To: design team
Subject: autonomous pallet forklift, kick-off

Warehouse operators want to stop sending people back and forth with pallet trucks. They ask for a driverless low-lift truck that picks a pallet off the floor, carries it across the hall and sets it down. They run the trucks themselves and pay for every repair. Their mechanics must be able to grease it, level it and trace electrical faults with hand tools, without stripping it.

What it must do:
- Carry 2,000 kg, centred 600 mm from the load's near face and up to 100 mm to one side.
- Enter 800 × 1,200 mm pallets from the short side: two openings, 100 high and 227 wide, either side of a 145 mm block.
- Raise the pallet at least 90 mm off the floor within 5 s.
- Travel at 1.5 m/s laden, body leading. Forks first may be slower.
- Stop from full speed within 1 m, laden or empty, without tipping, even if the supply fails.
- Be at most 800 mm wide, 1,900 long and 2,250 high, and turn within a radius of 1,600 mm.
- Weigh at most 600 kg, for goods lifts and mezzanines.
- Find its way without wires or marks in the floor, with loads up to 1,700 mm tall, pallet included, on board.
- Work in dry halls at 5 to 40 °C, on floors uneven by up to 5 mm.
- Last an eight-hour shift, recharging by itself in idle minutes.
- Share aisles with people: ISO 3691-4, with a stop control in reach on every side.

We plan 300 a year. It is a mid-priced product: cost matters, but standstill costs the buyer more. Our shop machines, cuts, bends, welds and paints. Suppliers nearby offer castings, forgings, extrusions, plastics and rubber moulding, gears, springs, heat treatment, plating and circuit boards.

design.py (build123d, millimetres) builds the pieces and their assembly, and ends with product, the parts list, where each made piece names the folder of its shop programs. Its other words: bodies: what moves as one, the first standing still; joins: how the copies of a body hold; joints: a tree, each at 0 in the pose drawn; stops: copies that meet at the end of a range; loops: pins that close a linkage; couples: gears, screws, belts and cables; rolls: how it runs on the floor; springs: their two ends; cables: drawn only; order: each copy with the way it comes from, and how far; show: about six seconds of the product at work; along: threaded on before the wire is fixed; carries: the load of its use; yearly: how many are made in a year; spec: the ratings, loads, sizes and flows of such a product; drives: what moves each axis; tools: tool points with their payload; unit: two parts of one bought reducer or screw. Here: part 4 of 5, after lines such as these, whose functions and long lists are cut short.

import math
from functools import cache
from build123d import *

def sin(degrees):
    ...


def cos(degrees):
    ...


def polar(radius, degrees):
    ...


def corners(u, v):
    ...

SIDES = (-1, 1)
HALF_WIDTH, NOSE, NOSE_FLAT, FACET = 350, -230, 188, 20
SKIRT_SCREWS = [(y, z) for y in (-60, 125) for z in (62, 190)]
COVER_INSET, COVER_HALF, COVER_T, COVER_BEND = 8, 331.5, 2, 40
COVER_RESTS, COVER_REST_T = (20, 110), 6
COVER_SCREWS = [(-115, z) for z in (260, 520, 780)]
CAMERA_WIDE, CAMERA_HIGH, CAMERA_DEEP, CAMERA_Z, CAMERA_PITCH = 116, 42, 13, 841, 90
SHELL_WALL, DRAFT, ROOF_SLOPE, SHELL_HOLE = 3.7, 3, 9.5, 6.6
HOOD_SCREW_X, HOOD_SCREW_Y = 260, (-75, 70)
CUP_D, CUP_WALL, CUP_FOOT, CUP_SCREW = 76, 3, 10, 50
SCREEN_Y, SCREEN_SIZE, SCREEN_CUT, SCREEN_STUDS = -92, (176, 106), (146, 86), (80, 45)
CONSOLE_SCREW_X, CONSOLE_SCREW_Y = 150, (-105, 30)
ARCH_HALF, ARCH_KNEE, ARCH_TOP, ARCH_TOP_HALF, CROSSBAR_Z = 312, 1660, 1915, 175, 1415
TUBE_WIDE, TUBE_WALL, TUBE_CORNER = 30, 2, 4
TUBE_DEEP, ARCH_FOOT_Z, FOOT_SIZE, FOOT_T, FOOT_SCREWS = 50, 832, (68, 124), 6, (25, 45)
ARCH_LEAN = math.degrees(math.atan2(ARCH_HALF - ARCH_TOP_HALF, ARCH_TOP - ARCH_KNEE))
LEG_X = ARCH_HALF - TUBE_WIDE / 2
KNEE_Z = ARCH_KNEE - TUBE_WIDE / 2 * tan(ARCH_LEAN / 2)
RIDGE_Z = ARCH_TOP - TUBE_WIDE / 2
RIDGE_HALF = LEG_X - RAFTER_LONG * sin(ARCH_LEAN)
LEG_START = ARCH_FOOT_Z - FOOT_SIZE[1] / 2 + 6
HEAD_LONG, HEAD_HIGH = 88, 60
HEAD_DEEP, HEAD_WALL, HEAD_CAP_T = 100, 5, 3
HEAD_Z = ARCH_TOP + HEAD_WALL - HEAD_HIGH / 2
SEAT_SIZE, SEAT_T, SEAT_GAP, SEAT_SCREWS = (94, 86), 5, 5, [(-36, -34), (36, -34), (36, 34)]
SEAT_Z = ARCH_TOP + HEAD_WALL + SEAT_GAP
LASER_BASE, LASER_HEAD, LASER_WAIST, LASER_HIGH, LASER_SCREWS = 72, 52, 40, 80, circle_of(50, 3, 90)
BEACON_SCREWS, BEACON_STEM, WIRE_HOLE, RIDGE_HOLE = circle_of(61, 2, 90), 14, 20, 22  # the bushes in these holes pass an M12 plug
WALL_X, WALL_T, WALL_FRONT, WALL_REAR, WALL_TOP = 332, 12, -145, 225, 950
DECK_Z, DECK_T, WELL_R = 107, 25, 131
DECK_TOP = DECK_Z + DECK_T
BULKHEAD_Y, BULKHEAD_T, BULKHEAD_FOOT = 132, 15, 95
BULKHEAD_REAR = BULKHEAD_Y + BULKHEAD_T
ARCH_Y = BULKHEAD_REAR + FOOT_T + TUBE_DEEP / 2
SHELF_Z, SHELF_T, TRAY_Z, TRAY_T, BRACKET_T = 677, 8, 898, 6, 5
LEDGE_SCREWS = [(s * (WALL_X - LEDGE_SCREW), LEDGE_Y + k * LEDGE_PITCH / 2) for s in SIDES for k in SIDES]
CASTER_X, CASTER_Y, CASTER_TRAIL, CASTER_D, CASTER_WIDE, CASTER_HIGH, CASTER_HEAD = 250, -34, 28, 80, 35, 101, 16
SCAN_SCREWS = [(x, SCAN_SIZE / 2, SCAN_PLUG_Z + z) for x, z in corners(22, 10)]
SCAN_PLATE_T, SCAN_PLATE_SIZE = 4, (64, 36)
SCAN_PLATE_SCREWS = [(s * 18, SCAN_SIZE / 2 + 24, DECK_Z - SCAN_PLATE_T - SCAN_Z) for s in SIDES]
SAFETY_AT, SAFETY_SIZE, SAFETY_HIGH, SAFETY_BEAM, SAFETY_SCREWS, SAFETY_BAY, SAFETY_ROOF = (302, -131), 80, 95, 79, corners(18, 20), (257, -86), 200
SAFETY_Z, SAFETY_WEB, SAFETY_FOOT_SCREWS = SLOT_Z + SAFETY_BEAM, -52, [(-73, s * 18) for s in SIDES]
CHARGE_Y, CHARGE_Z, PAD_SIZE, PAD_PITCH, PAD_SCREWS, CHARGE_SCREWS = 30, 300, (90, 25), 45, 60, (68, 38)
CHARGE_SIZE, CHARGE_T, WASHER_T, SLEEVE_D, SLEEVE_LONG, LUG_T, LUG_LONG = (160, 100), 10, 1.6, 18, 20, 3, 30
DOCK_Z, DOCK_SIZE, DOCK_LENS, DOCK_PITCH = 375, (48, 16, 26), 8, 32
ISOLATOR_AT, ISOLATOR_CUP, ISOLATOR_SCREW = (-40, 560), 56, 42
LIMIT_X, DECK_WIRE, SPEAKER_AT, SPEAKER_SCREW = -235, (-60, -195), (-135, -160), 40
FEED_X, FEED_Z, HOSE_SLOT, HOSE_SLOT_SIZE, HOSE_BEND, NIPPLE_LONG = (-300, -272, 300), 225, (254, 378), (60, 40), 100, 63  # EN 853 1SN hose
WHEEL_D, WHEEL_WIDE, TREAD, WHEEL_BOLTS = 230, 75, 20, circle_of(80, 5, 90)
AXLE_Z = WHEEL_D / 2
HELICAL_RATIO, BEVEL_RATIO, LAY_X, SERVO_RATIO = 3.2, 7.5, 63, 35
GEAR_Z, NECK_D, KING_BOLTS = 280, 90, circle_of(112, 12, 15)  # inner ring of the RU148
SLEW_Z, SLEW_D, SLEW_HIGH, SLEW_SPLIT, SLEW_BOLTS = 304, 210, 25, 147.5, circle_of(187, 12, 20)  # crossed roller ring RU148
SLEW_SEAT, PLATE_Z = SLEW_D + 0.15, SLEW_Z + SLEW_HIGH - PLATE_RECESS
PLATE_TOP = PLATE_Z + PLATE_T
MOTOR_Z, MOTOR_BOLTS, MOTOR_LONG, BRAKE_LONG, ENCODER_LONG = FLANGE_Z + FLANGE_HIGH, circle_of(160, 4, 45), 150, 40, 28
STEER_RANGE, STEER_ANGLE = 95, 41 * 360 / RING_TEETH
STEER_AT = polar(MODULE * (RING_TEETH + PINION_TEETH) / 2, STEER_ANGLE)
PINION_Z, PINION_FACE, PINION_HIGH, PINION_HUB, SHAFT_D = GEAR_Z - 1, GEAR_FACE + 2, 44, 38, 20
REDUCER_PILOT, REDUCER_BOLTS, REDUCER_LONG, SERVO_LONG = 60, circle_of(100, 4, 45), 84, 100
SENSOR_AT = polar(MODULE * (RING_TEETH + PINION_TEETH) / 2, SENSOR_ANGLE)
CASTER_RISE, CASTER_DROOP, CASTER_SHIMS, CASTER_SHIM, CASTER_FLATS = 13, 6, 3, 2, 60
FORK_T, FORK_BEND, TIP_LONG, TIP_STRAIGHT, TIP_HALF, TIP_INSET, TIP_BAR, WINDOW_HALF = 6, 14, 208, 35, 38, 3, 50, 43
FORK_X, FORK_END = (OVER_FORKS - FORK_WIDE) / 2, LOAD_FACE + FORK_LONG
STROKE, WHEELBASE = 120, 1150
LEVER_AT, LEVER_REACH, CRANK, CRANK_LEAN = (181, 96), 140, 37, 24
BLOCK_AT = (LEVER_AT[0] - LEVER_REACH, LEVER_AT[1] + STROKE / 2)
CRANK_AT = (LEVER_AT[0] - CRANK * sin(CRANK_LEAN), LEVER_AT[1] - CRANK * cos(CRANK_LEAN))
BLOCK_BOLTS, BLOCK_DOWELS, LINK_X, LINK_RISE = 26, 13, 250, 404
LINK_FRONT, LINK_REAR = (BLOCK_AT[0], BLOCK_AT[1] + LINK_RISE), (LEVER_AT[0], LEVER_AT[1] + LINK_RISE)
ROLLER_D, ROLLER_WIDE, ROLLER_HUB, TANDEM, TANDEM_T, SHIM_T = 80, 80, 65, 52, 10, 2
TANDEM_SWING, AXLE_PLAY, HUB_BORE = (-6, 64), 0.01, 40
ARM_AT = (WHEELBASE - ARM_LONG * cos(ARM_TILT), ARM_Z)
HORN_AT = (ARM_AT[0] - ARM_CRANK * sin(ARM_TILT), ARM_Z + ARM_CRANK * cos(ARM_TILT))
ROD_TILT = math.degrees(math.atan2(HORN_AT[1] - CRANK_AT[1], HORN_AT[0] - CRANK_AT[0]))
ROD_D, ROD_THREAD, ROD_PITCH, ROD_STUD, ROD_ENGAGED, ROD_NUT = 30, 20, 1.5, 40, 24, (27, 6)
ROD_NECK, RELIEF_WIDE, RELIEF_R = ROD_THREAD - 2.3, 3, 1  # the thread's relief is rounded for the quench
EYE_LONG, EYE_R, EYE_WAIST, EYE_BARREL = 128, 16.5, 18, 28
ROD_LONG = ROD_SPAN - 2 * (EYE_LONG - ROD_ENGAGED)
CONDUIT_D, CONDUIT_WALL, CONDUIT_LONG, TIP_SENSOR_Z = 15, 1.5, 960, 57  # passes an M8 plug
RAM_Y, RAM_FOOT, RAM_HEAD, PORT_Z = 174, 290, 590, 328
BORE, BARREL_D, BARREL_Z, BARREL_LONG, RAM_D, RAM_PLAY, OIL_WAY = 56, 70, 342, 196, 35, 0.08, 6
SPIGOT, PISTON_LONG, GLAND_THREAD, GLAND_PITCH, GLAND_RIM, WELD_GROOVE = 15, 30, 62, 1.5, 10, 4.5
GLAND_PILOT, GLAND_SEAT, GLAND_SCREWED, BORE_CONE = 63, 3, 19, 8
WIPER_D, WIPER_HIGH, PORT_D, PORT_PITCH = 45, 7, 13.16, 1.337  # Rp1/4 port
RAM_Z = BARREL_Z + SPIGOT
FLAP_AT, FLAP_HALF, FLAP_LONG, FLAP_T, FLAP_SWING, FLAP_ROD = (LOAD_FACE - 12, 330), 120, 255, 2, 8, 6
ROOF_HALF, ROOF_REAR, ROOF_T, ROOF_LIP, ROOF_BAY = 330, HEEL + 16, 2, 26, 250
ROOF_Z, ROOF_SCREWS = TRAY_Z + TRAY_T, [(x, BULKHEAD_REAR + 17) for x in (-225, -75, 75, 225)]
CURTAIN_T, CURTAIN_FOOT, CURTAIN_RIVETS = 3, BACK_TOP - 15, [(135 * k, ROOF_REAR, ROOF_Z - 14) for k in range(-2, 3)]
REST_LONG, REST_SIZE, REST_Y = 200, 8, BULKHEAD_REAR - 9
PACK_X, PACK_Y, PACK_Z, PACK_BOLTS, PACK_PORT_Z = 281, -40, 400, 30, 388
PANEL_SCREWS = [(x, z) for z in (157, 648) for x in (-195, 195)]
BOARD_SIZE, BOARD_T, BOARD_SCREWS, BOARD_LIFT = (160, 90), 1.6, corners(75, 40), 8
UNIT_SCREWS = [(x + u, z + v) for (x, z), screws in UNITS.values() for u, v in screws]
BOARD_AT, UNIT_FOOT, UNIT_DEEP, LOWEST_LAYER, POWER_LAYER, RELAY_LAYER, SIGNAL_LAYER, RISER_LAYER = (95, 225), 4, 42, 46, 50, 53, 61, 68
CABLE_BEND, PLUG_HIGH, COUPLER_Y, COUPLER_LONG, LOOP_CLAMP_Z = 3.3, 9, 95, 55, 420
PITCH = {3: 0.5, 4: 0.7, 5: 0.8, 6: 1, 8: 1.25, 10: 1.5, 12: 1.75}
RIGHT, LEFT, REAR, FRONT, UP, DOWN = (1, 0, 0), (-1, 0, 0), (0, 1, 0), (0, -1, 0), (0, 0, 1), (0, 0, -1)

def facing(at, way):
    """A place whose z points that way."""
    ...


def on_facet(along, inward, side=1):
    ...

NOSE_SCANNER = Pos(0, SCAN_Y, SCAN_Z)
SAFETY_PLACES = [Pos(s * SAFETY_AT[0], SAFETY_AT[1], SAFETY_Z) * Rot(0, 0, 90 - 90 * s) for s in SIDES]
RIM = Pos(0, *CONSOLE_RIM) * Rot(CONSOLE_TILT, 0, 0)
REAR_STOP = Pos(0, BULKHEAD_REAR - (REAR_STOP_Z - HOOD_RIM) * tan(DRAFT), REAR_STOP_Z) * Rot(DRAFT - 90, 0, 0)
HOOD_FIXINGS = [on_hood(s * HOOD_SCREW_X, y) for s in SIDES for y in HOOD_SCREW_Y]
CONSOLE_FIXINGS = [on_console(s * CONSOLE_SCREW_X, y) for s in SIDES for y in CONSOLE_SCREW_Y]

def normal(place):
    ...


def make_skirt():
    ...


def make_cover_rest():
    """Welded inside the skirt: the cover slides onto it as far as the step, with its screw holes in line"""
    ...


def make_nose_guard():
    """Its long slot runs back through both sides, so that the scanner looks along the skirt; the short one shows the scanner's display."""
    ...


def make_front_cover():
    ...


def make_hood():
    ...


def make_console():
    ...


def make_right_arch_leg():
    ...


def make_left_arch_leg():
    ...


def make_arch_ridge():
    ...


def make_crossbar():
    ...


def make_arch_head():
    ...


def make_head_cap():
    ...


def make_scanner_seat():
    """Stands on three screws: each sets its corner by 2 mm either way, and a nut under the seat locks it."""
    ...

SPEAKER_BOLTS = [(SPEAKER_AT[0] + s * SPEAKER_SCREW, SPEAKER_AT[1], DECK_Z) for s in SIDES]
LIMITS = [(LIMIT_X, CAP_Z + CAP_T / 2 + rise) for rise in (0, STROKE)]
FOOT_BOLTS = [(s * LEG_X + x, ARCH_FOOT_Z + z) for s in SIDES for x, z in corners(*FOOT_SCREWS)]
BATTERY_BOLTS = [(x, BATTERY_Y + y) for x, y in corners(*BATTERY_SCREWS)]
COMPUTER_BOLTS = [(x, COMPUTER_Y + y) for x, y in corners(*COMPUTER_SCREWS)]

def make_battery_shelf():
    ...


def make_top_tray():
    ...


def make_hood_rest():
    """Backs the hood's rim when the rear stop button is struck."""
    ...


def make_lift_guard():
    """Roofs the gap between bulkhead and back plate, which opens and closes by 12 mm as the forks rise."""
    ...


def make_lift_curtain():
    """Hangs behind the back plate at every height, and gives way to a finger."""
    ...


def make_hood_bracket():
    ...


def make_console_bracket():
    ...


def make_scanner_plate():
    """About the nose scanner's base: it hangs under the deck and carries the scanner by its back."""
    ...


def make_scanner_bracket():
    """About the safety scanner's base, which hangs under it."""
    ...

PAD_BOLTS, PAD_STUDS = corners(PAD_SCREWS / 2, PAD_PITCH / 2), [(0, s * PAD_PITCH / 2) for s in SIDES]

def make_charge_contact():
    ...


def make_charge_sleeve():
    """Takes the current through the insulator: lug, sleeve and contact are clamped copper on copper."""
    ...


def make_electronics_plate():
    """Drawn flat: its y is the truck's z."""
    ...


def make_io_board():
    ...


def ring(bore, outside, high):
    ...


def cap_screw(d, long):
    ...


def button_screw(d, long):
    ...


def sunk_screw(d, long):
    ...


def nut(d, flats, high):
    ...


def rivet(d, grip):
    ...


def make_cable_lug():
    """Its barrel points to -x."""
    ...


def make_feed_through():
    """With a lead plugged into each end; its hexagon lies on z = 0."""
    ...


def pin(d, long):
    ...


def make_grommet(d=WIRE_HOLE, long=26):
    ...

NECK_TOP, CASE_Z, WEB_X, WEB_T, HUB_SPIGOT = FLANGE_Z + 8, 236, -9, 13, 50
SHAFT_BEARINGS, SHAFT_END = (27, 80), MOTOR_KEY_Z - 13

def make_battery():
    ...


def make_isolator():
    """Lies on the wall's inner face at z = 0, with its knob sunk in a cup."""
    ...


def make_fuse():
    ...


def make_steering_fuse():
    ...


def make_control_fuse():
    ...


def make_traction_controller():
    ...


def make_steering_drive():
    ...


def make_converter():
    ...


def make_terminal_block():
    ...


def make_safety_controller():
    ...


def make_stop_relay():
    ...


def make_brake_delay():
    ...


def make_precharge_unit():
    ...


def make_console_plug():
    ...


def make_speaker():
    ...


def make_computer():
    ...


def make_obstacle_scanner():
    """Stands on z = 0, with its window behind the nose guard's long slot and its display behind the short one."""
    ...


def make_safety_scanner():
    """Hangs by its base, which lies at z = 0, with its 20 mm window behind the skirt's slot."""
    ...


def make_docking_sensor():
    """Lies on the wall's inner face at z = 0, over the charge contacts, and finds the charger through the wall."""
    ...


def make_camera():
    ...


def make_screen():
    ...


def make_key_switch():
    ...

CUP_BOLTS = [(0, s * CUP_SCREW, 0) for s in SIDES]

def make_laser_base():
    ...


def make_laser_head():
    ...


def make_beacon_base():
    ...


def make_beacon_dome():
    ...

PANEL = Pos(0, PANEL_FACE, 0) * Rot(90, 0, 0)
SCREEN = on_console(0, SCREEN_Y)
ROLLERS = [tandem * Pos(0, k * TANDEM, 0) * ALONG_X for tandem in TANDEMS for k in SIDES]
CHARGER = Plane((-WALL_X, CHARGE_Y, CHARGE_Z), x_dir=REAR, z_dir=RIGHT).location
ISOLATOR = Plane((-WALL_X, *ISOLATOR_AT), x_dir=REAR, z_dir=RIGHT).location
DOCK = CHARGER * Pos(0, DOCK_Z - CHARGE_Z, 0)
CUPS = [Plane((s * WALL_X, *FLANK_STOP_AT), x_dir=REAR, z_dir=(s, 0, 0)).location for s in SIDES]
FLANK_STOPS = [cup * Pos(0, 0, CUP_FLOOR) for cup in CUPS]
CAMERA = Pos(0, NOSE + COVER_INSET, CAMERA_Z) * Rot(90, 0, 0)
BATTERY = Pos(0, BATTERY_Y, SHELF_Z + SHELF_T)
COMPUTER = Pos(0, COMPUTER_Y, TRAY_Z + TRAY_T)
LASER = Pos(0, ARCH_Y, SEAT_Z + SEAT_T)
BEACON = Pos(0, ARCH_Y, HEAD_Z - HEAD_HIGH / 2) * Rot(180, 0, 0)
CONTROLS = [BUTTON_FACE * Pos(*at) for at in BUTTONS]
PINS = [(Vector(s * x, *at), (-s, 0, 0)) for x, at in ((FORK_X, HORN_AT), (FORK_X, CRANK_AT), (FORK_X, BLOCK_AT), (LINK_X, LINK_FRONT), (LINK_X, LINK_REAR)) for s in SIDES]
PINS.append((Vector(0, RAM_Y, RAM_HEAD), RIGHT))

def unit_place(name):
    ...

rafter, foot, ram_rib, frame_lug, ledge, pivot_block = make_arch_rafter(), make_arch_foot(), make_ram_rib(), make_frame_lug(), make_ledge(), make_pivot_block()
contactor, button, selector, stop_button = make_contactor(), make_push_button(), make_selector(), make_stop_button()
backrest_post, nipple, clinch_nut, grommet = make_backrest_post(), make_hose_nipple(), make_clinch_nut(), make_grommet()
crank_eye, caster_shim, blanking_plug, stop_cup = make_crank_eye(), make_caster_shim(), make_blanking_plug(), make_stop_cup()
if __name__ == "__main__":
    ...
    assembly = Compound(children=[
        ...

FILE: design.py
        *[CHARGER * Pos(0, s * PAD_PITCH / 2, -WALL_T) * make_charge_contact() for s in SIDES],  # Charge contact
        *[CHARGER * Pos(*at, CHARGE_T) * ring(6.4, 18, WASHER_T) for at in PAD_BOLTS + corners(*CHARGE_SCREWS)],  # Charge washer
        *[CHARGER * Pos(*at, CHARGE_T + WASHER_T) * cap_screw(6, 20) for at in PAD_BOLTS + corners(*CHARGE_SCREWS)],  # Charge screw
        *[CHARGER * Pos(*at) * make_charge_sleeve() for at in PAD_STUDS],  # Charge sleeve
        *[CHARGER * Pos(*at, SLEEVE_LONG) * make_cable_lug() for at in PAD_STUDS],  # Cable lug
        *[CHARGER * Pos(*at, SLEEVE_LONG + LUG_T) * ring(8.4, 18, 2) for at in PAD_STUDS],  # Conical washer
        *[CHARGER * Pos(*at, SLEEVE_LONG + LUG_T + 2) * cap_screw(8, 35) for at in PAD_STUDS],  # Lug screw
        ISOLATOR * make_isolator(),  # Battery isolator-1
        *[ISOLATOR * facing((0, s * ISOLATOR_SCREW, -WALL_T), DOWN) * sunk_screw(6, 20) for s in SIDES],  # Isolator screw
        Pos() * make_battery_shelf(),  # Battery shelf-1
        *[Pos(*at, z) * cap_screw(8, 16) for z in (SHELF_Z + SHELF_T, TRAY_Z + TRAY_T) for at in LEDGE_SCREWS],  # Ledge screw
        BATTERY * make_battery(),  # Battery-1
        *[Pos(*at, SHELF_Z + SHELF_T + 4) * cap_screw(8, 12) for at in BATTERY_BOLTS],  # Battery screw
        PANEL * make_electronics_plate(),  # Electronics plate-1
        *[PANEL * Pos(*at) * cap_screw(6, 16) for at in PANEL_SCREWS],  # Panel screw
        unit_place("fuse") * make_fuse(),  # Main fuse-1
        unit_place("steering fuse") * make_steering_fuse(),  # Steering fuse-1
        unit_place("control fuse") * make_control_fuse(),  # Control fuse-1
        *[unit_place(f"{name} contactor") * contactor for name in ("first", "second", "pump")],  # Contactor
        unit_place("traction") * make_traction_controller(),  # Traction controller-1
        unit_place("steering") * make_steering_drive(),  # Steering drive-1
        unit_place("converter") * make_converter(),  # Converter-1
        Pos(*SPEAKER_AT, DECK_Z) * Rot(180, 0, 0) * make_speaker(),  # Speaker-1
        *[facing((x, y, z - UNIT_FOOT), DOWN) * cap_screw(4, 10) for x, y, z in SPEAKER_BOLTS],  # Speaker screw
        *[facing((s * LEG_X, BULKHEAD_Y, ARCH_FOOT_Z), REAR) * grommet for s in SIDES],  # Grommet
        facing((*DECK_WIRE, DECK_TOP), DOWN) * grommet,  # Grommet-3
        *[facing((s * LEG_X, COUPLER_Y, ARCH_FOOT_Z), REAR) * pin(WIRE_HOLE - 3.8, COUPLER_LONG) for s in SIDES],  # Lead coupler
        *[facing((x, BULKHEAD_Y, FEED_Z), FRONT) * make_feed_through() for x in FEED_X],  # Feed-through
        unit_place("stop relay") * make_stop_relay(),  # Stop relay-1
        unit_place("brake delay") * make_brake_delay(),  # Brake delay-1
        unit_place("precharge") * make_precharge_unit(),  # Precharge unit-1
        unit_place("console plug") * make_console_plug(),  # Console plug-1
        unit_place("terminals") * make_terminal_block(),  # Terminal block-1
        unit_place("safety") * make_safety_controller(),  # Safety controller-1
        *[PANEL * Pos(*at, UNIT_FOOT) * cap_screw(4, 10) for at in UNIT_SCREWS],  # Unit screw
        PANEL * Pos(*BOARD_AT, BOARD_LIFT) * make_io_board(),  # IO board-1
        *[PANEL * Pos(*BOARD_AT) * Pos(*at) * ring(3.2, 6, BOARD_LIFT) for at in BOARD_SCREWS],  # Board spacer
        *[PANEL * Pos(*BOARD_AT) * Pos(*at, BOARD_LIFT + BOARD_T) * cap_screw(3, 16) for at in BOARD_SCREWS],  # Board screw
        Pos(0, 0, TRAY_Z) * make_top_tray(),  # Top tray-1
        *[Pos(s * HOOD_SCREW_X, 0, 0) * make_hood_bracket() for s in SIDES],  # Hood bracket
        *[Pos(s * CONSOLE_SCREW_X, 0, 0) * make_console_bracket() for s in SIDES],  # Console bracket
        Pos(0, REST_Y, ROOF_Z) * make_hood_rest(),  # Hood rest-1
        Pos() * make_lift_guard(),  # Lift guard-1
        *[Pos(*at, ROOF_Z + ROOF_T) * button_screw(5, 8) for at in ROOF_SCREWS],  # Guard screw
        Pos() * make_lift_curtain(),  # Lift curtain-1
        *[facing(at, REAR) * Pos(0, 0, CURTAIN_T) * ring(4.3, 12, 1) for at in CURTAIN_RIVETS],  # Curtain washer
        *[facing(at, REAR) * Pos(0, 0, CURTAIN_T + 1) * rivet(4, 6) for at in CURTAIN_RIVETS],  # Curtain rivet
        COMPUTER * make_computer(),  # Navigation computer-1
        *[Pos(*at, TRAY_Z + TRAY_T + UNIT_FOOT) * cap_screw(4, 10) for at in COMPUTER_BOLTS],  # Computer screw
        NOSE_SCANNER * make_scanner_plate(),  # Scanner plate-1
        NOSE_SCANNER * make_obstacle_scanner(),  # Obstacle scanner-1
        *[NOSE_SCANNER * facing(at, REAR) * Pos(0, 0, SCAN_PLATE_T) * button_screw(5, 12) for at in SCAN_SCREWS],  # Scanner screw
        *[place * make_scanner_bracket() for place in SAFETY_PLACES],  # Scanner bracket
        *[place * make_safety_scanner() for place in SAFETY_PLACES],  # Safety scanner
        *[place * Pos(*at, SCAN_PLATE_T) * button_screw(5, 12) for place in SAFETY_PLACES for at in SAFETY_SCREWS],  # Bracket screw
        *[place * Pos(*at, DECK_TOP - SAFETY_Z + SCAN_PLATE_T) * button_screw(6, 16) for place in SAFETY_PLACES for at in SAFETY_FOOT_SCREWS],  # Plate screw
        *[NOSE_SCANNER * facing(at, DOWN) * button_screw(6, 16) for at in SCAN_PLATE_SCREWS],  # Plate screw
        Pos(-LEG_X, ARCH_Y, LEG_START) * make_left_arch_leg(),  # Left arch leg-1
        Pos(LEG_X, ARCH_Y, LEG_START) * make_right_arch_leg(),  # Right arch leg-1
        *[Pos(s * LEG_X, ARCH_Y, KNEE_Z) * Rot(0, 0, 90 - 90 * s) * Rot(0, -ARCH_LEAN, 0) * rafter for s in SIDES],  # Arch rafter
        Pos(RIDGE_HALF, ARCH_Y, RIDGE_Z) * Rot(0, -90, 0) * make_arch_ridge(),  # Arch ridge-1
        Pos(LEG_X - TUBE_WIDE / 2, ARCH_Y, CROSSBAR_Z) * Rot(0, -90, 0) * make_crossbar(),  # Crossbar-1
        Pos(0, ARCH_Y, HEAD_Z) * make_arch_head(),  # Arch head-1
        *[Pos(s * (HEAD_LONG + HEAD_CAP_T) / 2, ARCH_Y, HEAD_Z) * make_head_cap() for s in SIDES],  # Head cap
        *[Pos(s * LEG_X, BULKHEAD_REAR, ARCH_FOOT_Z) * foot for s in SIDES],  # Arch foot
        *[facing((x, BULKHEAD_REAR + FOOT_T, z), REAR) * cap_screw(8, 20) for x, z in FOOT_BOLTS],  # Arch screw
        Pos(0, ARCH_Y, SEAT_Z) * make_scanner_seat(),  # Scanner seat-1
        *[LASER * facing((*at, -SEAT_T), DOWN) * nut(5, 8, 2.5) for at in SEAT_SCREWS],  # Levelling nut
        *[LASER * Pos(*at) * button_screw(5, 20) for at in SEAT_SCREWS],  # Levelling screw
        LASER * make_laser_base(),  # Navigation scanner-1
        LASER * make_laser_head(),  # Scanner window-1
        *[LASER * facing((*at, -SEAT_T), DOWN) * sunk_screw(4, 12) for at in LASER_SCREWS],  # Seat screw
        *[facing((0, ARCH_Y, z), way) * make_grommet(RIDGE_HOLE, 9) for z, way in ((ARCH_TOP - TUBE_WIDE, UP), (ARCH_TOP + HEAD_WALL, DOWN))],  # Ridge grommet
        BEACON * make_beacon_base(),  # Beacon base-1
        BEACON * make_beacon_dome(),  # Beacon dome-1
        *[BEACON * facing((*at, -HEAD_WALL), DOWN) * cap_screw(4, 16) for at in BEACON_SCREWS],  # Beacon screw
        Pos() * make_skirt(),  # Skirt-1
        Pos() * make_nose_guard(),  # Nose guard-1
        *[Pos(*on_facet(along, 0, s)) * Rot(0, 0, s * FACET) * make_cover_rest() for s in SIDES for along in COVER_RESTS],  # Cover rest
        *[facing((s * HALF_WIDTH, y, z), (s, 0, 0)) * sunk_screw(8, 16) for s in SIDES for y, z in SKIRT_SCREWS],  # Skirt screw
        DOCK * make_docking_sensor(),  # Docking sensor-1
        *[DOCK * facing((s * DOCK_PITCH / 2, 0, -WALL_T), DOWN) * sunk_screw(4, 20) for s in SIDES],  # Docking screw
        Pos() * make_front_cover(),  # Front cover-1
        *[facing((s * (COVER_HALF - COVER_T), y, z), (-s, 0, 0)) * clinch_nut for s in SIDES for y, z in COVER_SCREWS],  # Clinch nut
        *[facing((s * (WALL_X + WALL_T), y, z), (s, 0, 0)) * sunk_screw(6, 20) for s in SIDES for y, z in COVER_SCREWS],  # Cover screw
        CAMERA * make_camera(),  # Camera-1
        *[CAMERA * facing((s * CAMERA_PITCH / 2, 0, -COVER_T), DOWN) * button_screw(4, 8) for s in SIDES],  # Camera screw
        Pos() * make_hood(),  # Hood-1
        *[place * ring(5.3, 10, 1) for place in HOOD_FIXINGS + CONSOLE_FIXINGS],  # Shell washer
        *[place * Pos(0, 0, 1) * button_screw(5, 10) for place in HOOD_FIXINGS],  # Hood screw
        RIM * make_console(),  # Console-1
        *[place * Pos(0, 0, 1) * button_screw(5, 10) for place in CONSOLE_FIXINGS],  # Console screw
        SCREEN * make_screen(),  # Touch screen-1
        *[SCREEN * facing((*at, -SHELL_WALL), DOWN) * nut(4, 7, 3.2) for at in corners(*SCREEN_STUDS)],  # Screen nut
        CONTROLS[0] * make_key_switch(),  # Key switch-1
        *[place * stop_button for place in (CONTROLS[1], REAR_STOP, *FLANK_STOPS)],  # Stop button
        *[cup * stop_cup for cup in CUPS],  # Stop cup
        *[cup * Pos(at) * Pos(0, 0, WALL_T) * sunk_screw(6, 20) for cup in CUPS for at in CUP_BOLTS],  # Cup screw
        *[place * button for place in CONTROLS[2:4]],  # Black button
        *[place * selector for place in (CONTROLS[4], CONTROLS[7])],  # Selector
        CONTROLS[5] * button,  # Reset button-1
        CONTROLS[6] * button,  # Start button-1
        *[place * Pos(0, 0, -SHELL_WALL - 5) * ring(22, 29, 5) for place in [*CONTROLS, REAR_STOP]],  # Ring nut
        *[place * Pos(0, 0, -CUP_WALL - 5) * ring(22, 29, 5) for place in FLANK_STOPS],  # Ring nut
    ])


# ---------------------------------------------------------------- the product
ORANGE, BLACK, GREY, ZINC, STEEL, DARK = "#f2500a paint", "#17171a paint", "#55585c paint", "zinc steel", "steel", "blackened steel"
S355, S235, ALLOY = "structural steel S355", "mild steel S235", "alloy steel 42CrMo4"


def thread(male, d, pitch, start, end, **words):
    return {"male": male, "d": d, "pitch": pitch, "from": list(start), "to": list(end), **words}


def taps(places, way, d, deep, pitch=None, **words):
    return [thread(False, d, pitch or PITCH[d], Vector(at), Vector(at) + Vector(way) * deep, **words) for at in places]


def bought(name, finish, grams, material="steel", **words):
    return {"bought": name, "finish": finish, "material": material, "grams": grams, **words}


MADE = [
    (S355, ORANGE, "Deck, Bulkhead, Left wall, Right wall, Ram rib, Frame lug, Drive bearer"),
    (S235, ORANGE, "Ledge, Panel bar, Skirt, Nose guard, Cover rest"),
    (S355, GREY, "Back plate, Back cap, Backrest post, Fork, Fork nose, Fork doubler, Fork rib, Lever lug, Fork lug, Ram lug"),
    (S235, GREY, "Backrest rail, Conduit, Flap lug, Switch lug"),
    (S355, BLACK, "Drive plate, Crank plate, Torque tube, Crank stay, Upper link, Cylinder base, Cylinder barrel"),
    (S235, BLACK, "Left arch leg, Right arch leg, Arch rafter, Arch ridge, Crossbar, Arch head, Arch foot, Head cap"),
    (S235, BLACK, "Battery shelf, Top tray, Hood bracket, Console bracket, Hood rest, Scanner plate, Scanner bracket"),
    ("steel DC01", BLACK, "Front cover, Pallet flap, Lift guard, Back hatch, Port hatch"),
    ("steel DC01", ZINC, "Caster shim"),
    ("rubber EPDM", "black rubber", "Lift curtain"),
    (S355, ZINC, "Pivot block, Tandem plate, Caster housing, Motor flange, Rod eye, Crank eye"),
    (S355, DARK, "Roller hub"),
    (S235, ZINC, "Droop tube, Roller spacer"),
    ("free-cutting steel 11SMnPb30", ZINC, "Steering stop, Flap rod"),
    (ALLOY, ZINC, "Push rod"),
    ("steel C45", "chrome", "Piston rod, Caster plunger"),
    (ALLOY, DARK, "Link pin, Foot pin, Arm pin, Lever shaft, Ring gear, Steering pinion"),
    ("hardened shaft steel", STEEL, "Tandem pin, Roller axle"),
    ("spring steel", DARK, "Caster spring, Flap spring"),
    (ALLOY, BLACK, "Wheel arm"),
    ("phosphor bronze", "bronze", "Cylinder gland"),
    ("copper", "copper", "Charge contact, Charge sleeve"),
    ("phenolic laminate", "brown plastic", "Charge insulator"),
    ("aluminium 5052-H32", "aluminium", "Electronics plate"),
    ("aluminium 6061-T6", BLACK, "Scanner seat"),
    ("TPU", "#c8641e plastic", "Roller tyre"),
    ("ABS", "#17171a plastic", "Hood"),
    ("ABS", "#ff6608 plastic", "Console"),
    ("FR4", "green plastic", "IO board"),
]
pieces = {name: {"folder": name.lower().replace(" ", "_"), "material": material, "finish": finish} for material, finish, names in MADE for name in names.split(", ")}
pieces["Push rod"]["threads"] = [thread(True, ROD_THREAD, ROD_PITCH, (0, 0, s * ROD_LONG / 2), (0, 0, s * (ROD_LONG / 2 - ROD_STUD + RELIEF_WIDE)), left=s < 0) for s in SIDES]
pieces["Bulkhead"]["threads"] = taps([(x, BULKHEAD_Y, z) for x, z in LIMITS], REAR, 18, BULKHEAD_T, 1)
pieces["Fork nose"]["threads"] = taps([(0, FORK_END, TIP_SENSOR_Z)], FRONT, 18, FORK_T, 1)
pieces["Arch head"]["threads"] = taps([(*at, HEAD_HIGH / 2) for at in SEAT_SCREWS], DOWN, 5, HEAD_WALL)
pieces["Rod eye"]["threads"] = taps([(EYE_LONG, 0, 0)], LEFT, ROD_THREAD, ROD_ENGAGED + 6, ROD_PITCH)
pieces["Crank eye"]["threads"] = taps([(EYE_LONG, 0, 0)], LEFT, ROD_THREAD, ROD_ENGAGED + 6, ROD_PITCH, left=True)
pieces["Cylinder barrel"]["threads"] = taps([(0, 0, BARREL_LONG - GLAND_SEAT)], DOWN, GLAND_THREAD, GLAND_SCREWED - GLAND_SEAT, GLAND_PITCH)
pieces["Cylinder gland"]["threads"] = [thread(True, GLAND_THREAD, GLAND_PITCH, (0, 0, -GLAND_SEAT - 3), (0, 0, -GLAND_SCREWED))]

STANDARD = {
    "ISO4762 M3x16": "Board screw", "ISO4762 M4x10": "Unit screw, Computer screw, Speaker screw", "ISO4762 M4x16": "Beacon screw", "ISO4762 M6x16": "Panel screw, Sensor screw",
    "ISO4762 M6x20": "Reducer screw, Charge screw", "ISO4762 M8x12": "Battery screw", "ISO4762 M8x16": "Ledge screw", "ISO4762 M8x20": "Arch screw, Pinion screw",
    "ISO4762 M8x25": "Motor screw, Caster screw", "ISO4762 M8x30": "Slew screw", "ISO4762 M8x35": "Lug screw", "ISO4762 M8x40": "Stop screw", "ISO4762 M8x60": "Input screw", "ISO4762 M8x90": "King screw",
    "ISO4762 M10x40": "Block screw, Bearer screw", "ISO4762 M12x25": "Wheel screw", "ISO4017 M12x110": "Plunger screw",
    "ISO2338 6x20": "Block dowel", "ISO2338 8x20": "Tandem peg", "ISO2338 8x30": "Bearer dowel", "ISO7380 M5x12": "Bracket screw, Scanner screw", "ISO7380 M6x12": "Hatch screw",
    "ISO7380 M4x8": "Camera screw", "ISO10642 M4x20": "Docking screw", "ISO7380 M5x8": "Guard screw", "ISO7380 M5x10": "Hood screw, Console screw",
    "ISO7380 M5x20": "Levelling screw", "ISO7380 M6x16": "Plate screw", "ISO10642 M4x12": "Seat screw", "ISO10642 M6x20": "Cover screw, Isolator screw, Cup screw", "ISO10642 M8x16": "Skirt screw",
    "ISO10642 M10x30": "Pack screw", "ISO4032 M4": "Screen nut", "ISO4035 M5": "Levelling nut", "ISO4035 M12x1": "Switch nut",
    "CLINCH M6": "Clinch nut", "STUD M4x10": "Flap stud", "NYLON M5": "Shell washer", "RIVET 4x6": "Curtain rivet", "DIN6799 5": "Flap clip", "BEARING 6204": "Bearing outer ring, Bearing inner ring",
}
pieces |= {name: {"bought": size} for size, names in STANDARD.items() for name in names.split(", ")}
pieces["Hood screw"]["finish"] = pieces["Levelling screw"]["finish"] = pieces["Levelling nut"]["finish"] = DARK
pieces["Shell washer"]["finish"] = "black plastic"

GEARBOX = "vertical drive gearbox 24:1, helical and spiral bevel, 300 N m, 600 N m in an emergency stop"
MOTOR = "AC traction motor 48 V 1.5 kW 3000 rpm with two-stage spring brake 8 + 14 N m 24 V, hand release and safety encoder"
SERVO = "servo motor 48 V 400 W with absolute encoder and planetary gearbox 35:1"
SLEW, WHEEL = "sealed crossed roller slewing bearing RU148, 90 x 210 x 25", "polyurethane drive wheel 230 x 75 on an iron hub"
CASTER, POWER_PACK = "twin-wheel swivel castor 80 x 35, 500 kg, head with flats, tapped M12", "hydraulic power pack 48 V 1.2 kW 4.4 l/min with check, relief and lowering valves and a pressure switch set to 1.5 MPa"
ANGLE_SENSOR = "absolute safety encoder 24 V 2 W, PL d, with a measuring gear of 20 teeth, module 2.5"
LIDAR, LAMP = "navigation laser scanner 360 degrees 24 V 8 W", "amber LED warning beacon 24 V 3 W"
BLUE, PLASTIC = "#2b4f86 paint", "#1c1c1e plastic"
BARREL_THREAD = [thread(True, 22, 1, (0, 0, 0), (0, 0, -13))]
# Wrapped bushes and spring pins are sold oversize, 0.04 to 0.08 and 0.4 mm, and are drawn as pressed in
pieces |= {name: bought("POM-lined bush with grease pockets ISO 3547 20 x 23 x 25, 120 MPa", "bronze", 19) for name in ("Block bush", "Lug bush", "Link bush", "Eye bush", "Ram bush")}
pieces |= {name: bought("sensor lock nut M18 x 1", ZINC, 8, threads=taps([(0, 0, 0)], UP, 18, 4, 1)) for name in ("Tip nut", "Limit nut")}
pieces |= {
    "Rod nut": bought("flat nut DIN 80705 M20 x 1.5", ZINC, 15, threads=taps([(0, 0, 0)], UP, ROD_THREAD, ROD_NUT[1], ROD_PITCH)),
    "Left-hand nut": bought("flat nut DIN 80705 M20 x 1.5, left-hand", ZINC, 15, threads=taps([(0, 0, 0)], UP, ROD_THREAD, ROD_NUT[1], ROD_PITCH, left=True)),
    "Cylinder bush": bought("composite plain bush ISO 3547 20 x 23 x 25", "bronze", 19),
    "Tandem bush": bought("composite plain bush ISO 3547 20 x 23 x 15", "bronze", 11),
    "Arm bush": bought("flanged composite plain bush ISO 3547 20 x 23 x 21.5", "bronze", 19),
    "Caster bush": bought("composite plain bush ISO 3547 60 x 65 x 50", "bronze", 183),
    "Grease nipple": bought("funnel grease nipple DIN 3405 A M6", ZINC, 2, threads=[thread(True, 6, 1, (0, 0, 0), (0, 0, -6))]),
    "Dog screw": bought("set screw with dog point ISO 4028 M5 x 10", DARK, 1, threads=[thread(True, 5, 0.8, (0, 0, 0), (0, 0, -7.5))]),
    "Cable lug": bought("crimp cable lug 16 mm2 M8, tinned", ZINC, 10, "copper"),
    "Conical washer": bought("conical spring washer DIN 6796 8.4 x 18 x 2", DARK, 3, "spring steel"),
    "Feed-through": bought("panel feed-through M16 x 1.5 for keyed M8 sensor plugs", "chrome", 25, "brass", threads=[thread(True, 16, 1.5, (0, 0, 0), (0, 0, -12))]),
    "Lead coupler": bought("keyed M12 plug and socket", PLASTIC, 20, "PA6"),
    "Circlip": bought("circlip DIN 471 20 x 1.2", DARK, 1.4, "spring steel", flexible=True),

    "Spring pin": bought("spring pin ISO 8752 4 x 36", DARK, 2.5, "spring steel"),
    "Key": bought("parallel key DIN 6885 A 6 x 6 x 20", STEEL, 5),
    "Pinion key": bought("parallel key DIN 6885 A 6 x 6 x 32", STEEL, 9),
    "Steering dog": bought("hardened dowel pin ISO 8734 12 x 50", STEEL, 44),
    "Curtain washer": bought("washer ISO 7093 4.3 x 12 x 1", ZINC, 0.8),
    "Roller shim": bought("support washer DIN 988 20 x 28 x 2", STEEL, 5),
    "Droop washer": bought("clamping washer DIN 6340 13 x 35 x 5", DARK, 32),
    "Pinion washer": bought("clamping washer DIN 6340 8.4 x 23 x 4", DARK, 11),
    "Charge washer": bought("washer ISO 7093 6.4 x 18 x 1.6", ZINC, 2.8),
    "Grommet": bought("rubber cable bush for a 20 mm hole", "black rubber", 3, "rubber EPDM"),
    "Ridge grommet": bought("rubber cable bush for a 22 mm hole", "black rubber", 2, "rubber EPDM"),
    "Blanking plug": bought("rubber blanking plug for a 32 mm hole", "black rubber", 4, "rubber EPDM"),
    "Board spacer": bought("nylon spacer 3.2 x 6 x 8", "white plastic", 0.2, "PA6"),
    "Ring nut": bought("ring nut M22 x 1", PLASTIC, 2, "PA6", threads=taps([(0, 0, 0)], UP, 22, 5, 1)),
    "Piston seal": bought("piston U-cup seal 56 x 48 x 6, polyurethane", "#2a62b8 plastic", 5, "TPU"),
    "Wiper": bought("metal-cased rod wiper 35 x 45 x 7, polyurethane", "#2a62b8 plastic", 9, "TPU"),
    "Guide ring": bought("piston guide strip 9.7 x 1.5, PTFE", "brown plastic", 5, "PTFE", flexible=True),
    "Hose nipple": bought("long swivel hose end R1/4 for a 6 mm bore hose, 225 bar", ZINC, 85, threads=[thread(True, PORT_D, PORT_PITCH, (0, 0, 3), (0, 0, -11))]),
    "Caster plate": bought(CASTER, ZINC, 300, threads=taps([(0, 0, 0)], DOWN, 12, CASTER_HEAD)),
    "Caster fork": bought(CASTER, ZINC, 550),
    "Caster wheels": bought(CASTER, "#c8641e plastic", 1500),
    "Gear case": bought(GEARBOX, GREY, 12500, "cast iron", threads=taps([(*at, GEAR_Z) for at in KING_BOLTS], DOWN, 8, 18)),
    "Input pinion": bought(GEARBOX, STEEL, 500),
    "Layshaft": bought(GEARBOX, STEEL, 820),
    "Wheel shaft": bought(GEARBOX, STEEL, 2000, threads=taps([(*at, WEB_X + WEB_T) for at in WHEEL_BOLTS], UP, 12, 12)),
    "Taper roller bearing": bought(GEARBOX, STEEL, 220),
    "Shaft seal": bought(GEARBOX, "black rubber", 20, "rubber NBR"),
    "Drive wheel hub": bought(WHEEL, GREY, 5400, "cast iron"),
    "Drive tyre": bought(WHEEL, "#c8641e plastic", 1150, "TPU"),
    "Slew outer ring": bought(SLEW, STEEL, 3000),
    "Slew inner ring": bought(SLEW, STEEL, 1900),
    "Traction stator": bought(MOTOR, "aluminium", 9500, "aluminium"),
    "Traction rotor": bought(MOTOR, STEEL, 3800, threads=taps([(0, 0, SHAFT_END - MOTOR_Z)], UP, 8, 19)),
    "Brake magnet": bought(MOTOR, ZINC, 2500),
    "Brake disc": bought(MOTOR, DARK, 200),
    "Traction encoder": bought(MOTOR, BLUE, 250, "aluminium"),
    "Steering reducer": bought(SERVO, "aluminium", 1900),
    "Steering output": bought(SERVO, STEEL, 1000, threads=taps([(0, 0, PINION_Z + 1 - PLATE_TOP)], UP, 8, 16)),
    "Steering stator": bought(SERVO, BLACK, 1000, "aluminium"),
    "Steering rotor": bought(SERVO, STEEL, 450),
    "Steering encoder": bought(SERVO, PLASTIC, 120, "PA6"),
    "Angle sensor": bought(ANGLE_SENSOR, "#e8c012 paint", 480, "aluminium"),
    "Measuring gear": bought(ANGLE_SENSOR, STEEL, 260),
    "Power pack": bought(POWER_PACK, GREY, 10500, threads=taps([(WALL_X - PACK_X, s * PACK_BOLTS, 0) for s in SIDES], LEFT, 10, 20) + taps([(0, 50, PACK_PORT_Z - PACK_Z)], FRONT, PORT_D, 14, PORT_PITCH)),
    "Oil tank": bought(POWER_PACK, "white plastic", 860, "HDPE"),
    "Battery": bought("lithium iron phosphate battery 48 V 60 Ah with protection board, thermistors, CAN, a key input and a switched, fused charge port", BLUE, 40000),
    "Battery isolator": bought("battery isolator 80 V 200 A, flush, lockable", "#d8201c plastic", 450, "PA6-GF30 V0", threads=taps([(0, s * ISOLATOR_SCREW, 0) for s in SIDES], UP, 6, 12)),
    "Stop relay": bought("safety relay module, coils 24 V 2 W, two force-guided relays in series, two paths 24 V 6 A, feedback contact", "#e8c012 plastic", 160, "PC V0"),
    "Brake delay": bought("off-delay module for a brake coil, 24 V 1 A, 0.7 s from its capacitor, with an inhibit input", "#8d9094 plastic", 120, "PC V0"),
    "Precharge unit": bought("precharge relay 80 V, coil 24 V 1 W, with a 47 ohm 50 W resistor and a 3 A fuse", "aluminium", 190, "aluminium"),
    "Console plug": bought("keyed 48-way harness plug and its socket, 24 V 3 A", "#8d9094 plastic", 220, "PC V0"),
    "Main fuse": bought("fuse 100 A 80 V in its covered holder", PLASTIC, 220, "PA6-GF30 V0"),
    "Steering fuse": bought("fuse 30 A 80 V in its covered holder", PLASTIC, 70, "PA6-GF30 V0"),
    "Control fuse": bought("fuse 10 A 80 V in its covered holder", PLASTIC, 70, "PA6-GF30 V0"),
    "Contactor": bought("DC contactor 125 A 80 V, coil 24 V 6 W, guided feedback contact", PLASTIC, 450, "PA6-GF30 V0"),
    "Traction controller": bought("AC traction controller 48 V 150 A with brake output 24 V 2 A and CAN", PLASTIC, 1700, "aluminium"),
    "Steering drive": bought("servo drive 48 V 30 A with CAN", BLUE, 550, "aluminium"),
    "Converter": bought("isolated DC converter 48 V to 24 V 240 W", "aluminium", 600, "aluminium"),
    "Speaker": bought("warning speaker 24 V 5 W", PLASTIC, 180, "ABS"),
    "Terminal block": bought("fused distribution block 24 V 10 A with CAN terminals", "#8d9094 plastic", 200, "PA6 V0"),
    "Safety controller": bought("safety controller 24 V 5 W, PL d, with four outputs and speed and angle monitoring", "#e8c012 plastic", 450, "PC V0"),
    "Navigation computer": bought("passively cooled navigation computer 24 V 25 W with Wi-Fi, Ethernet, CAN and digital inputs", "aluminium", 1300, "aluminium"),
    "Obstacle scanner": bought("compact safety laser scanner 270 degrees 24 V 5 W, PL d", "#2c2d30 paint", 600, "aluminium", threads=taps(SCAN_SCREWS, FRONT, 5, 10)),
    "Safety scanner": bought("safety laser scanner 270 degrees 24 V 6 W, PL d", "#2c2d30 paint", 800, "aluminium", threads=taps(SAFETY_SCREWS, DOWN, 5, 10)),
    "Docking sensor": bought("optical docking sensor 24 V 1 W", PLASTIC, 45, "PC", threads=taps([(s * DOCK_PITCH / 2, 0, 0) for s in SIDES], UP, 4, 12)),
    "Camera": bought("depth camera 24 V 4 W", "#0e0e10 plastic", 140, "aluminium", threads=taps([(s * CAMERA_PITCH / 2, 0, 0) for s in SIDES], UP, 4, 8)),
    "Touch screen": bought("touch screen 7 inch 24 V 6 W", "#4a4f57 plastic", 480, "PC", threads=[thread(True, 4, 0.7, (*at, 0), (*at, -10)) for at in corners(*SCREEN_STUDS)]),
    "Proximity switch": bought("inductive proximity switch M12 24 V, range 4 mm", "chrome", 25, "brass", threads=[thread(True, 12, 1, (0, 0, 0), (0, 0, -39))]),
    "Limit switch": bought("inductive proximity switch M18 24 V, range 8 mm", "chrome", 50, "brass", threads=[thread(True, 18, 1, (0, 0, 0), (0, 0, -44))]),
    "Tip sensor": bought("photoelectric sensor M18 24 V with test input and M8 plug", "chrome", 45, "brass", threads=[thread(True, 18, 1, (0, 0, 0), (0, 0, -44))]),
    "Navigation scanner": bought(LIDAR, "#2c2d30 paint", 480, "aluminium", threads=taps(LASER_SCREWS, UP, 4, 9)),
    "Scanner window": bought(LIDAR, "#232426 plastic", 120, "PC"),
    "Beacon base": bought(LAMP, "#66686a plastic", 160, "PC", threads=taps(BEACON_SCREWS, UP, 4, 13)),
    "Beacon dome": bought(LAMP, "#7a4214 plastic", 90, "PC"),
    "Key switch": bought("key switch 22 mm 24 V 3 A", "chrome", 60, "brass", threads=BARREL_THREAD),
    "Stop button": bought("emergency stop button 22 mm, two opening contacts 24 V 3 A", "#d8201c plastic", 55, "PA6", threads=BARREL_THREAD),
    "Stop cup": bought("recessed mounting cup for a 22 mm emergency stop, yellow", "#e8c012 paint", 110, "aluminium", threads=taps(CUP_BOLTS, DOWN, 6, CUP_FOOT)),
    "Black button": bought("push button 22 mm 24 V 3 A, black", PLASTIC, 30, "PA6", threads=BARREL_THREAD),
    "Selector": bought("selector switch 22 mm 24 V 3 A", PLASTIC, 35, "PA6", threads=BARREL_THREAD),
    "Reset button": bought("lit push button 22 mm 24 V 3 A, yellow", "#f4c81c plastic", 30, "PA6", threads=BARREL_THREAD),
    "Start button": bought("lit push button 22 mm 24 V 3 A, green", "#18d848 plastic", 30, "PA6", threads=BARREL_THREAD),
}


def one(names, number=1):
    """That copy of each piece named."""
    return [f"{name}-{number}" for name in names.split(", ")]


def some(name, first, last):
    return [f"{name}-{k}" for k in range(first, last + 1)]


def share(name, number, each):
    """The copies that belong to one of several like groups."""
    return some(name, (number - 1) * each + 1, number * each)


def join(how, base, others):
    return [[base, other, how] for other in others]


def hinge(name, on, moves, at, axis, **words):
    return {"name": name, "type": "hinge", "on": on, "moves": moves, "at": list(at), "axis": list(axis), **words}


HANDS = [(1, -1, "left"), (2, 1, "right")]
bodies = {
    "frame": ["Deck-1"],
    "turntable": [*one("Gear case, Shaft seal, Ring gear, Slew inner ring, Motor flange, Steering dog, Traction stator, Brake magnet, Traction encoder"),
                  *some("Taper roller bearing", 1, 2), *some("King screw", 1, 12), *some("Motor screw", 1, 4)],
    "drive wheel": [*one("Wheel shaft, Drive wheel hub, Drive tyre"), *some("Wheel screw", 1, 5)],
    "layshaft": ["Layshaft-1"],
    "traction rotor": one("Traction rotor, Brake disc, Input pinion, Input screw, Key"),
    "pinion": one("Steering pinion, Steering output, Pinion washer, Pinion screw, Pinion key"),
    "steering rotor": ["Steering rotor-1"],
    "measuring gear": ["Measuring gear-1"],
    "lever": [*some("Crank plate", 1, 4), *some("Crank stay", 1, 2), *one("Torque tube, Lever shaft"), *some("Link pin", 3, 6), *some("Circlip", 3, 6), *some("Circlip", 13, 14),
              *some("Grease nipple", 3, 6), *some("Grease nipple", 12, 13)],
    "forks": [*one("Back plate, Back cap, Back hatch, Port hatch, Backrest rail, Flap rod, Flap spring, Switch lug, Proximity switch, Switch nut"), *some("Hatch screw", 1, 6),
              *[c for k in (1, 2) for c in one("Fork, Fork nose, Conduit, Lever lug, Lug bush, Ram lug, Flap lug, Flap clip, Tip sensor, Tip nut, Arm pin", k)],
              *[c for k in range(1, 5) for c in one("Fork doubler, Fork rib, Fork lug, Backrest post, Dog screw", k)],
              *[c for k in (9, 10, 11) for c in one("Link pin, Circlip, Grease nipple", k)]],
    "flap": one("Pallet flap, Flap stud"),
    "barrel": [*one("Cylinder base, Cylinder barrel, Cylinder gland, Wiper, Hose nipple"), *some("Cylinder bush", 1, 2)],
    "ram": one("Piston rod, Piston seal, Guide ring, Ram bush"),
}
joints = [
    hinge("steering", "frame", "turntable", (0, 0, SLEW_Z), UP, range=[-STEER_RANGE, STEER_RANGE]),
    hinge("traction", "turntable", "drive wheel", (0, 0, AXLE_Z), RIGHT),
    hinge("layshaft", "turntable", "layshaft", (LAY_X, 0, CASE_Z), UP),
    hinge("traction rotor", "turntable", "traction rotor", (0, 0, MOTOR_Z), UP),
    hinge("pinion", "frame", "pinion", (*STEER_AT, PLATE_Z), UP),
    hinge("steering rotor", "frame", "steering rotor", (*STEER_AT, PLATE_TOP + REDUCER_LONG), UP),
    hinge("measuring gear", "frame", "measuring gear", (*SENSOR_AT, PLATE_TOP), UP),
    hinge("cylinder foot", "frame", "barrel", (0, RAM_Y, RAM_FOOT), RIGHT),
    {"name": "lift", "type": "slide", "on": "barrel", "moves": "ram", "at": [0, RAM_Y, RAM_Z], "axis": UP, "range": [0, STROKE]},
    hinge("lever", "frame", "lever", (0, *BLOCK_AT), RIGHT),
    hinge("heel", "lever", "forks", (0, *LEVER_AT), RIGHT),
    hinge("flap", "forks", "flap", (0, *FLAP_AT), RIGHT, range=[-FLAP_SWING, 0]),
]
loops = [{"between": ["ram", "forks"], "at": [0, RAM_Y, RAM_HEAD], "axis": RIGHT}]
wheels = [["traction", "Drive tyre-1"]]
stops = [
    {"joint": "lift", "at": 0, "between": ["Piston rod-1", "Cylinder base-1"]}, {"joint": "lift", "at": STROKE, "between": ["Piston rod-1", "Cylinder gland-1"]},
    {"joint": "flap", "at": 0, "between": ["Pallet flap-1", "Back plate-1"]}, {"joint": "flap", "at": -FLAP_SWING, "between": ["Pallet flap-1", "Back plate-1"]},
]
joins = [
    # MAG fillet welds; butt welds in the grooves of cylinder and lever lugs, and at the fork noses. The heel's welds are full penetration, with their toes dressed
    *join("weld", "Deck-1", [*one("Bulkhead, Left wall, Right wall, Panel bar"), *some("Drive bearer", 1, 2)]),
    *join("weld", "Bulkhead-1", [*one("Left wall, Right wall"), *some("Ram rib", 1, 2), *some("Frame lug", 1, 4), *some("Drive bearer", 1, 2)]),
    *join("weld", "Left wall-1", ["Ledge-1", "Ledge-3"]), *join("weld", "Right wall-1", ["Ledge-2", "Ledge-4"]),
    *join("weld", "Back plate-1", [*one("Back cap, Switch lug"), *[c for k in (1, 2) for c in one("Fork, Lever lug, Ram lug, Flap lug", k)]]),
    *join("weld", "Back plate-1", [c for k in range(1, 5) for c in one("Fork lug, Fork rib, Backrest post", k)]), *join("weld", "Backrest rail-1", some("Backrest post", 1, 4)),
    *join("weld", "Back cap-1", some("Ram lug", 1, 2)), *join("weld", "Torque tube-1", some("Crank plate", 2, 3)),
    *join("weld", "Top tray-1", [*some("Hood bracket", 1, 2), *some("Console bracket", 1, 2), "Hood rest-1"]),
    *join("weld", "Arch ridge-1", [*some("Arch rafter", 1, 2), "Arch head-1"]), *join("weld", "Arch head-1", some("Head cap", 1, 2)),
    *join("weld", "Left arch leg-1", one("Arch rafter, Crossbar, Arch foot")), *join("weld", "Right arch leg-1", ["Crossbar-1", *one("Arch rafter, Arch foot", 2)]),
    *join("weld", "Skirt-1", ["Nose guard-1", *some("Cover rest", 1, 4)]), ["Cylinder base-1", "Cylinder barrel-1", "weld"],
    *join("press", "Cylinder base-1", some("Cylinder bush", 1, 2)), ["Piston rod-1", "Ram bush-1", "press"], ["Cylinder gland-1", "Wiper-1", "press"],
    *join("press", "Front cover-1", some("Clinch nut", 1, 6)), ["Pallet flap-1", "Flap stud-1", "press"], ["Motor flange-1", "Steering dog-1", "press"],
    *join("press", "Bulkhead-1", some("Grommet", 1, 2)), ["Deck-1", "Grommet-3", "press"], *join("press", "Arch ridge-1", some("Ridge grommet", 1, 2)),
    *join("press", "Left wall-1", some("Blanking plug", 1, 2)), *join("press", "Right wall-1", some("Blanking plug", 3, 4)),
]
for n, s, hand in HANDS:
    x = s * FORK_X
    bodies |= {
        f"{hand} plunger": [*one("Caster plunger, Caster plate, Droop tube, Droop washer, Plunger screw", n), *share("Caster shim", n, CASTER_SHIMS)],
        f"{hand} caster": one("Caster fork", n), f"{hand} caster wheels": one("Caster wheels", n),
        f"{hand} link": [*one("Upper link", n), *share("Link bush", n, 2)],
        f"{hand} rod": [*one("Push rod, Rod eye, Crank eye, Rod nut, Left-hand nut, Eye bush", n), f"Eye bush-{n + 2}"],
        f"{hand} arm": [*one("Wheel arm, Link pin, Circlip, Grease nipple", n), *share("Arm bush", n, 2), *share("Tandem bush", n, 2), *share("Tandem peg", n, 2)],
        f"{hand} tandem": [*one("Tandem pin", n), *share("Tandem plate", n, 2), *share("Roller axle", n, 2), *share("Roller spacer", n, 2), *share("Spring pin", n, 6),
                           *share("Bearing inner ring", n, 4), *share("Roller shim", n, 4)],
    }
    joints += [
        # The floor holds a sprung caster at 0; it droops only into a dip
        {"name": f"{hand} suspension", "type": "slide", "on": "frame", "moves": f"{hand} plunger", "at": [s * CASTER_X, CASTER_Y, DECK_TOP], "axis": UP,
         "range": [-CASTER_DROOP, CASTER_RISE], "holds_by": "load"},
        hinge(f"{hand} caster", f"{hand} plunger", f"{hand} caster", (s * CASTER_X, CASTER_Y, CASTER_HIGH - 13), UP),
        hinge(f"{hand} caster wheels", f"{hand} caster", f"{hand} caster wheels", (s * CASTER_X, CASTER_Y + CASTER_TRAIL, CASTER_D / 2), RIGHT),
        hinge(f"{hand} link", "frame", f"{hand} link", (s * LINK_X, *LINK_FRONT), RIGHT),
        hinge(f"{hand} rod", "lever", f"{hand} rod", (x, *CRANK_AT), RIGHT),
        hinge(f"{hand} arm", "forks", f"{hand} arm", (x, *ARM_AT), RIGHT),
        # The floor keeps a tandem level while its arm swings
        hinge(f"{hand} tandem", f"{hand} arm", f"{hand} tandem", (x, WHEELBASE, ROLLER_D / 2), RIGHT, range=list(TANDEM_SWING), after={"lift": STROKE}, holds_by="load"),
    ]
    stops += [{"joint": f"{hand} suspension", "at": end, "between": one(f"{moving}, Caster housing", n)} for end, moving in ((-CASTER_DROOP, "Droop washer"), (CASTER_RISE, "Caster plunger"))]
    stops += [{"joint": f"{hand} tandem", "at": end, "between": one("Tandem plate, Tandem peg", 2 * n)} for end in TANDEM_SWING]
    loops += [{"between": [f"{hand} link", "forks"], "at": [s * LINK_X, *LINK_REAR], "axis": RIGHT}, {"between": [f"{hand} rod", f"{hand} arm"], "at": [x, *HORN_AT], "axis": RIGHT}]
    wheels.append([f"{hand} caster wheels", f"Caster wheels-{n}"])
    joins += [
        *join("weld", f"Fork-{n}", [*one("Fork nose, Conduit", n), *share("Fork doubler", n, 2), *share("Fork rib", n, 2), *share("Backrest post", n, 2)]),
        *join("weld", f"Crank stay-{n}", share("Crank plate", n, 2)),
        *join("press", f"Pivot block-{n}", [f"Block bush-{n}", *share("Block dowel", n, 2)]), *join("press", f"Upper link-{n}", share("Link bush", n, 2)),
        *[[*one(pair, n), "press"] for pair in ("Lever lug, Lug bush", "Caster housing, Caster bush", "Drive bearer, Bearer dowel", "Grommet, Lead coupler", "Rod eye, Eye bush")],
        [f"Crank eye-{n}", f"Eye bush-{n + 2}", "press"],
        *join("press", f"Wheel arm-{n}", [*share("Arm bush", n, 2), *share("Tandem bush", n, 2), *share("Tandem peg", n, 2)]),
        *[[plate, pin_copy, "press"] for plate, pin_copy in zip(share("Tandem plate", n, 2) * 3, share("Spring pin", n, 6))],
    ]
for k in range(1, 5):
    n, s, hand = HANDS[(k - 1) // 2]
    bodies[f"roller {k}"] = [*one("Roller hub, Roller tyre", k), *share("Bearing outer ring", k, 2)]
    joints.append(hinge(f"roller {k}", f"{hand} tandem", f"roller {k}", ROLLERS[k - 1].position, RIGHT))
    wheels.append([f"roller {k}", f"Roller tyre-{k}"])
    joins += [[f"Roller hub-{k}", f"Roller tyre-{k}", "overmould"], *join("press", f"Roller hub-{k}", share("Bearing outer ring", k, 2))]


def put(copies, way=None, travel=60):
    copies = [copies] if isinstance(copies, str) else copies
    return {"put": copies, **({"from": list(way), "travel": travel} if way else {})}


def lead_in(copies, *moves):
    return {"put": [copies] if isinstance(copies, str) else copies, "path": [list(m) for m in moves]}


def group(name, *steps):
    return {"group": name, "steps": list(steps)}


def bushed(name, part, *bushes):
    """A piece with its bushes pressed in from the given sides."""
    return group(name, put(part), *[put(copy, way, 95) for copy, way in bushes])


def pinned(n, pin_way=(), clip_way=(), out=(70, 12)):
    """A link pin with its nipple, and its circlip; each goes out along the pin, and then on its own way."""
    way = Vector(PINS[n - 1][1])
    return [group(f"pin {n}", put(f"Link pin-{n}"), put(f"Grease nipple-{n}", -way)),
            lead_in(f"@pin {n}", way * -out[0], *pin_way), lead_in(f"Circlip-{n}", way * out[1], *clip_way)]


def caster_steps(n):
    return [bushed(f"housing {n}", f"Caster housing-{n}", (f"Caster bush-{n}", DOWN)),
            *[lead_in(copies, (0, 0, 100), (0, -400, 0)) for copies in (f"@housing {n}", share("Caster screw", n, 4))],
            put(f"Caster spring-{n}", DOWN, 150), put(f"Caster plunger-{n}", DOWN, 150), *[put(copy, DOWN, 110) for copy in share("Caster shim", n, CASTER_SHIMS)[::-1]],
            put(one("Caster plate, Caster fork, Caster wheels", n), DOWN, 120), *[put(copy, UP, 130) for copy in one("Droop tube, Droop washer, Plunger screw", n)]]


def roller_steps(k):
    left, right = ([f"Bearing outer ring-{j}", f"Bearing inner ring-{j}"] for j in (2 * k - 1, 2 * k))
    return group(f"roller {k}", put(f"Roller hub-{k}"), put(f"Roller tyre-{k}", RIGHT, 90), put(left, LEFT), put(f"Roller spacer-{k}", RIGHT, 80), put(right, RIGHT))


def wheel_arm_steps(n, s):
    a, b, out, along = 2 * n - 1, 2 * n, (s, 0, 0), Vector(0, *polar(1, ROD_TILT))
    return [
        roller_steps(a), roller_steps(b),
        group(f"tandem {n}", put(f"Tandem plate-{a}"), put(some("Roller axle", a, b), RIGHT), put([f"Roller shim-{2 * k - 1}" for k in (a, b)], RIGHT, 120),
              put(f"@roller {a}", RIGHT, 120), put(f"@roller {b}", RIGHT, 120), put([f"Roller shim-{2 * k}" for k in (a, b)], RIGHT), put(f"Tandem plate-{b}", RIGHT),
              put(share("Spring pin", n, 6)[:4], UP, 70)),
        bushed(f"crank eye {n}", f"Crank eye-{n}", (f"Eye bush-{n + 2}", RIGHT)), bushed(f"rod eye {n}", f"Rod eye-{n}", (f"Eye bush-{n}", RIGHT)),
        group(f"rod {n}", put(f"Push rod-{n}"), put(f"Left-hand nut-{n}", -along), put(f"@crank eye {n}", -along), put(f"Rod nut-{n}", along), put(f"@rod eye {n}", along)),
        group(f"wheel arm {n}", put(f"Wheel arm-{n}"), put(one("Arm bush, Tandem bush, Tandem peg", a), LEFT), put(one("Arm bush, Tandem bush, Tandem peg", b), RIGHT),
              put(f"@tandem {n}", DOWN, 100), put(f"Tandem pin-{n}", out, 150), put(share("Spring pin", n, 6)[4:], UP, 70), put(f"@rod {n}", UP, 80), *pinned(n)),
        group(f"fork {n}", put(f"Fork-{n}"), put(f"Conduit-{n}", DOWN, 90), put(share("Fork doubler", n, 2), DOWN, 90), put(share("Fork rib", n, 2), DOWN, 90), put(f"Fork nose-{n}", DOWN, 90)),
    ]


def flank_stop_steps(n, s):
    return [group(f"flank stop {n}", put(f"Stop cup-{n}"), put(f"Stop button-{n + 2}", (s, 0, 0)), put(f"Ring nut-{n + 9}", (-s, 0, 0))),
            lead_in(f"@flank stop {n}", (-s * 25, 0, 0), (0, -300, 0)), put(share("Cup screw", n, 2), (s, 0, 0))]


ROOF, PULL = normal(SCREEN), normal(RIM)
# Screws and nuts in metal take medium threadlocker, the taper threads of the hose anaerobic sealant.
# Each weldment is reamed and coated before anything is fitted to it
order = [
    # Drive frame
    put("Deck-1"), put("Bulkhead-1", REAR), put(some("Frame lug", 1, 4), FRONT, 400), put(some("Ram rib", 1, 2), REAR), put(some("Drive bearer", 1, 2), FRONT, 400), put("Panel bar-1", UP),
    group("left wall", put("Left wall-1"), put(["Ledge-1", "Ledge-3"], RIGHT)), put("@left wall", LEFT, 100),
    group("right wall", put("Right wall-1"), put(["Ledge-2", "Ledge-4"], LEFT)), put("@right wall", RIGHT, 100),
    *[step for n in (1, 2) for step in (bushed(f"pivot block {n}", f"Pivot block-{n}", (f"Block bush-{n}", RIGHT), (share("Block dowel", n, 2), DOWN)),
                                        put(f"@pivot block {n}", UP, 850), put(share("Block screw", n, 2), DOWN, 110), *caster_steps(n))],
    group("charger", put("Charge insulator-1"), put(some("Charge contact", 1, 2), LEFT), put(some("Charge washer", 1, 4), RIGHT), put(some("Charge screw", 1, 4), RIGHT),
          *[put(some(name, 1, 2), RIGHT) for name in ("Charge sleeve", "Cable lug", "Conical washer", "Lug screw")]),
    lead_in("@charger", (30, 0, 0), (0, -400, 0)), put(some("Charge washer", 5, 8), RIGHT), put(some("Charge screw", 5, 8), RIGHT),
    lead_in("Docking sensor-1", (20, 0, 0), (0, -400, 0)), put(some("Docking screw", 1, 2), LEFT),
    # Lift cylinder
    group("ram", put("Piston rod-1"), put("Guide ring-1", DOWN), put("Piston seal-1", DOWN), put("Ram bush-1", RIGHT)),
    group("gland", put("Cylinder gland-1"), put("Wiper-1", UP)),
    group("cylinder", put("Cylinder base-1"), put("Cylinder barrel-1", UP), put("Cylinder bush-1", LEFT), put("Cylinder bush-2", RIGHT), put("@ram", UP, 200), put("@gland", UP, 120)),
    put("@cylinder", REAR, 100), put("Foot pin-1", LEFT, 120), put("Circlip-12", RIGHT, 12), put("Hose nipple-1", RIGHT),
    # Forks and linkage
    *[step for n, s, _ in HANDS for step in wheel_arm_steps(n, s)],
    group("lever", put("Torque tube-1"), *[put(copy, (s, 0, 0)) for s, n, inner, outer in ((-1, 1, 2, 1), (1, 2, 3, 4)) for copy in (f"Crank plate-{inner}", f"Crank stay-{n}", f"Crank plate-{outer}")]),
    *[bushed(f"upper link {n}", f"Upper link-{n}", *[(copy, RIGHT) for copy in share("Link bush", n, 2)]) for n in (1, 2)],
    group("flap", put("Pallet flap-1"), put("Flap stud-1", (0, cos(FLAP_SWING), sin(FLAP_SWING)))),
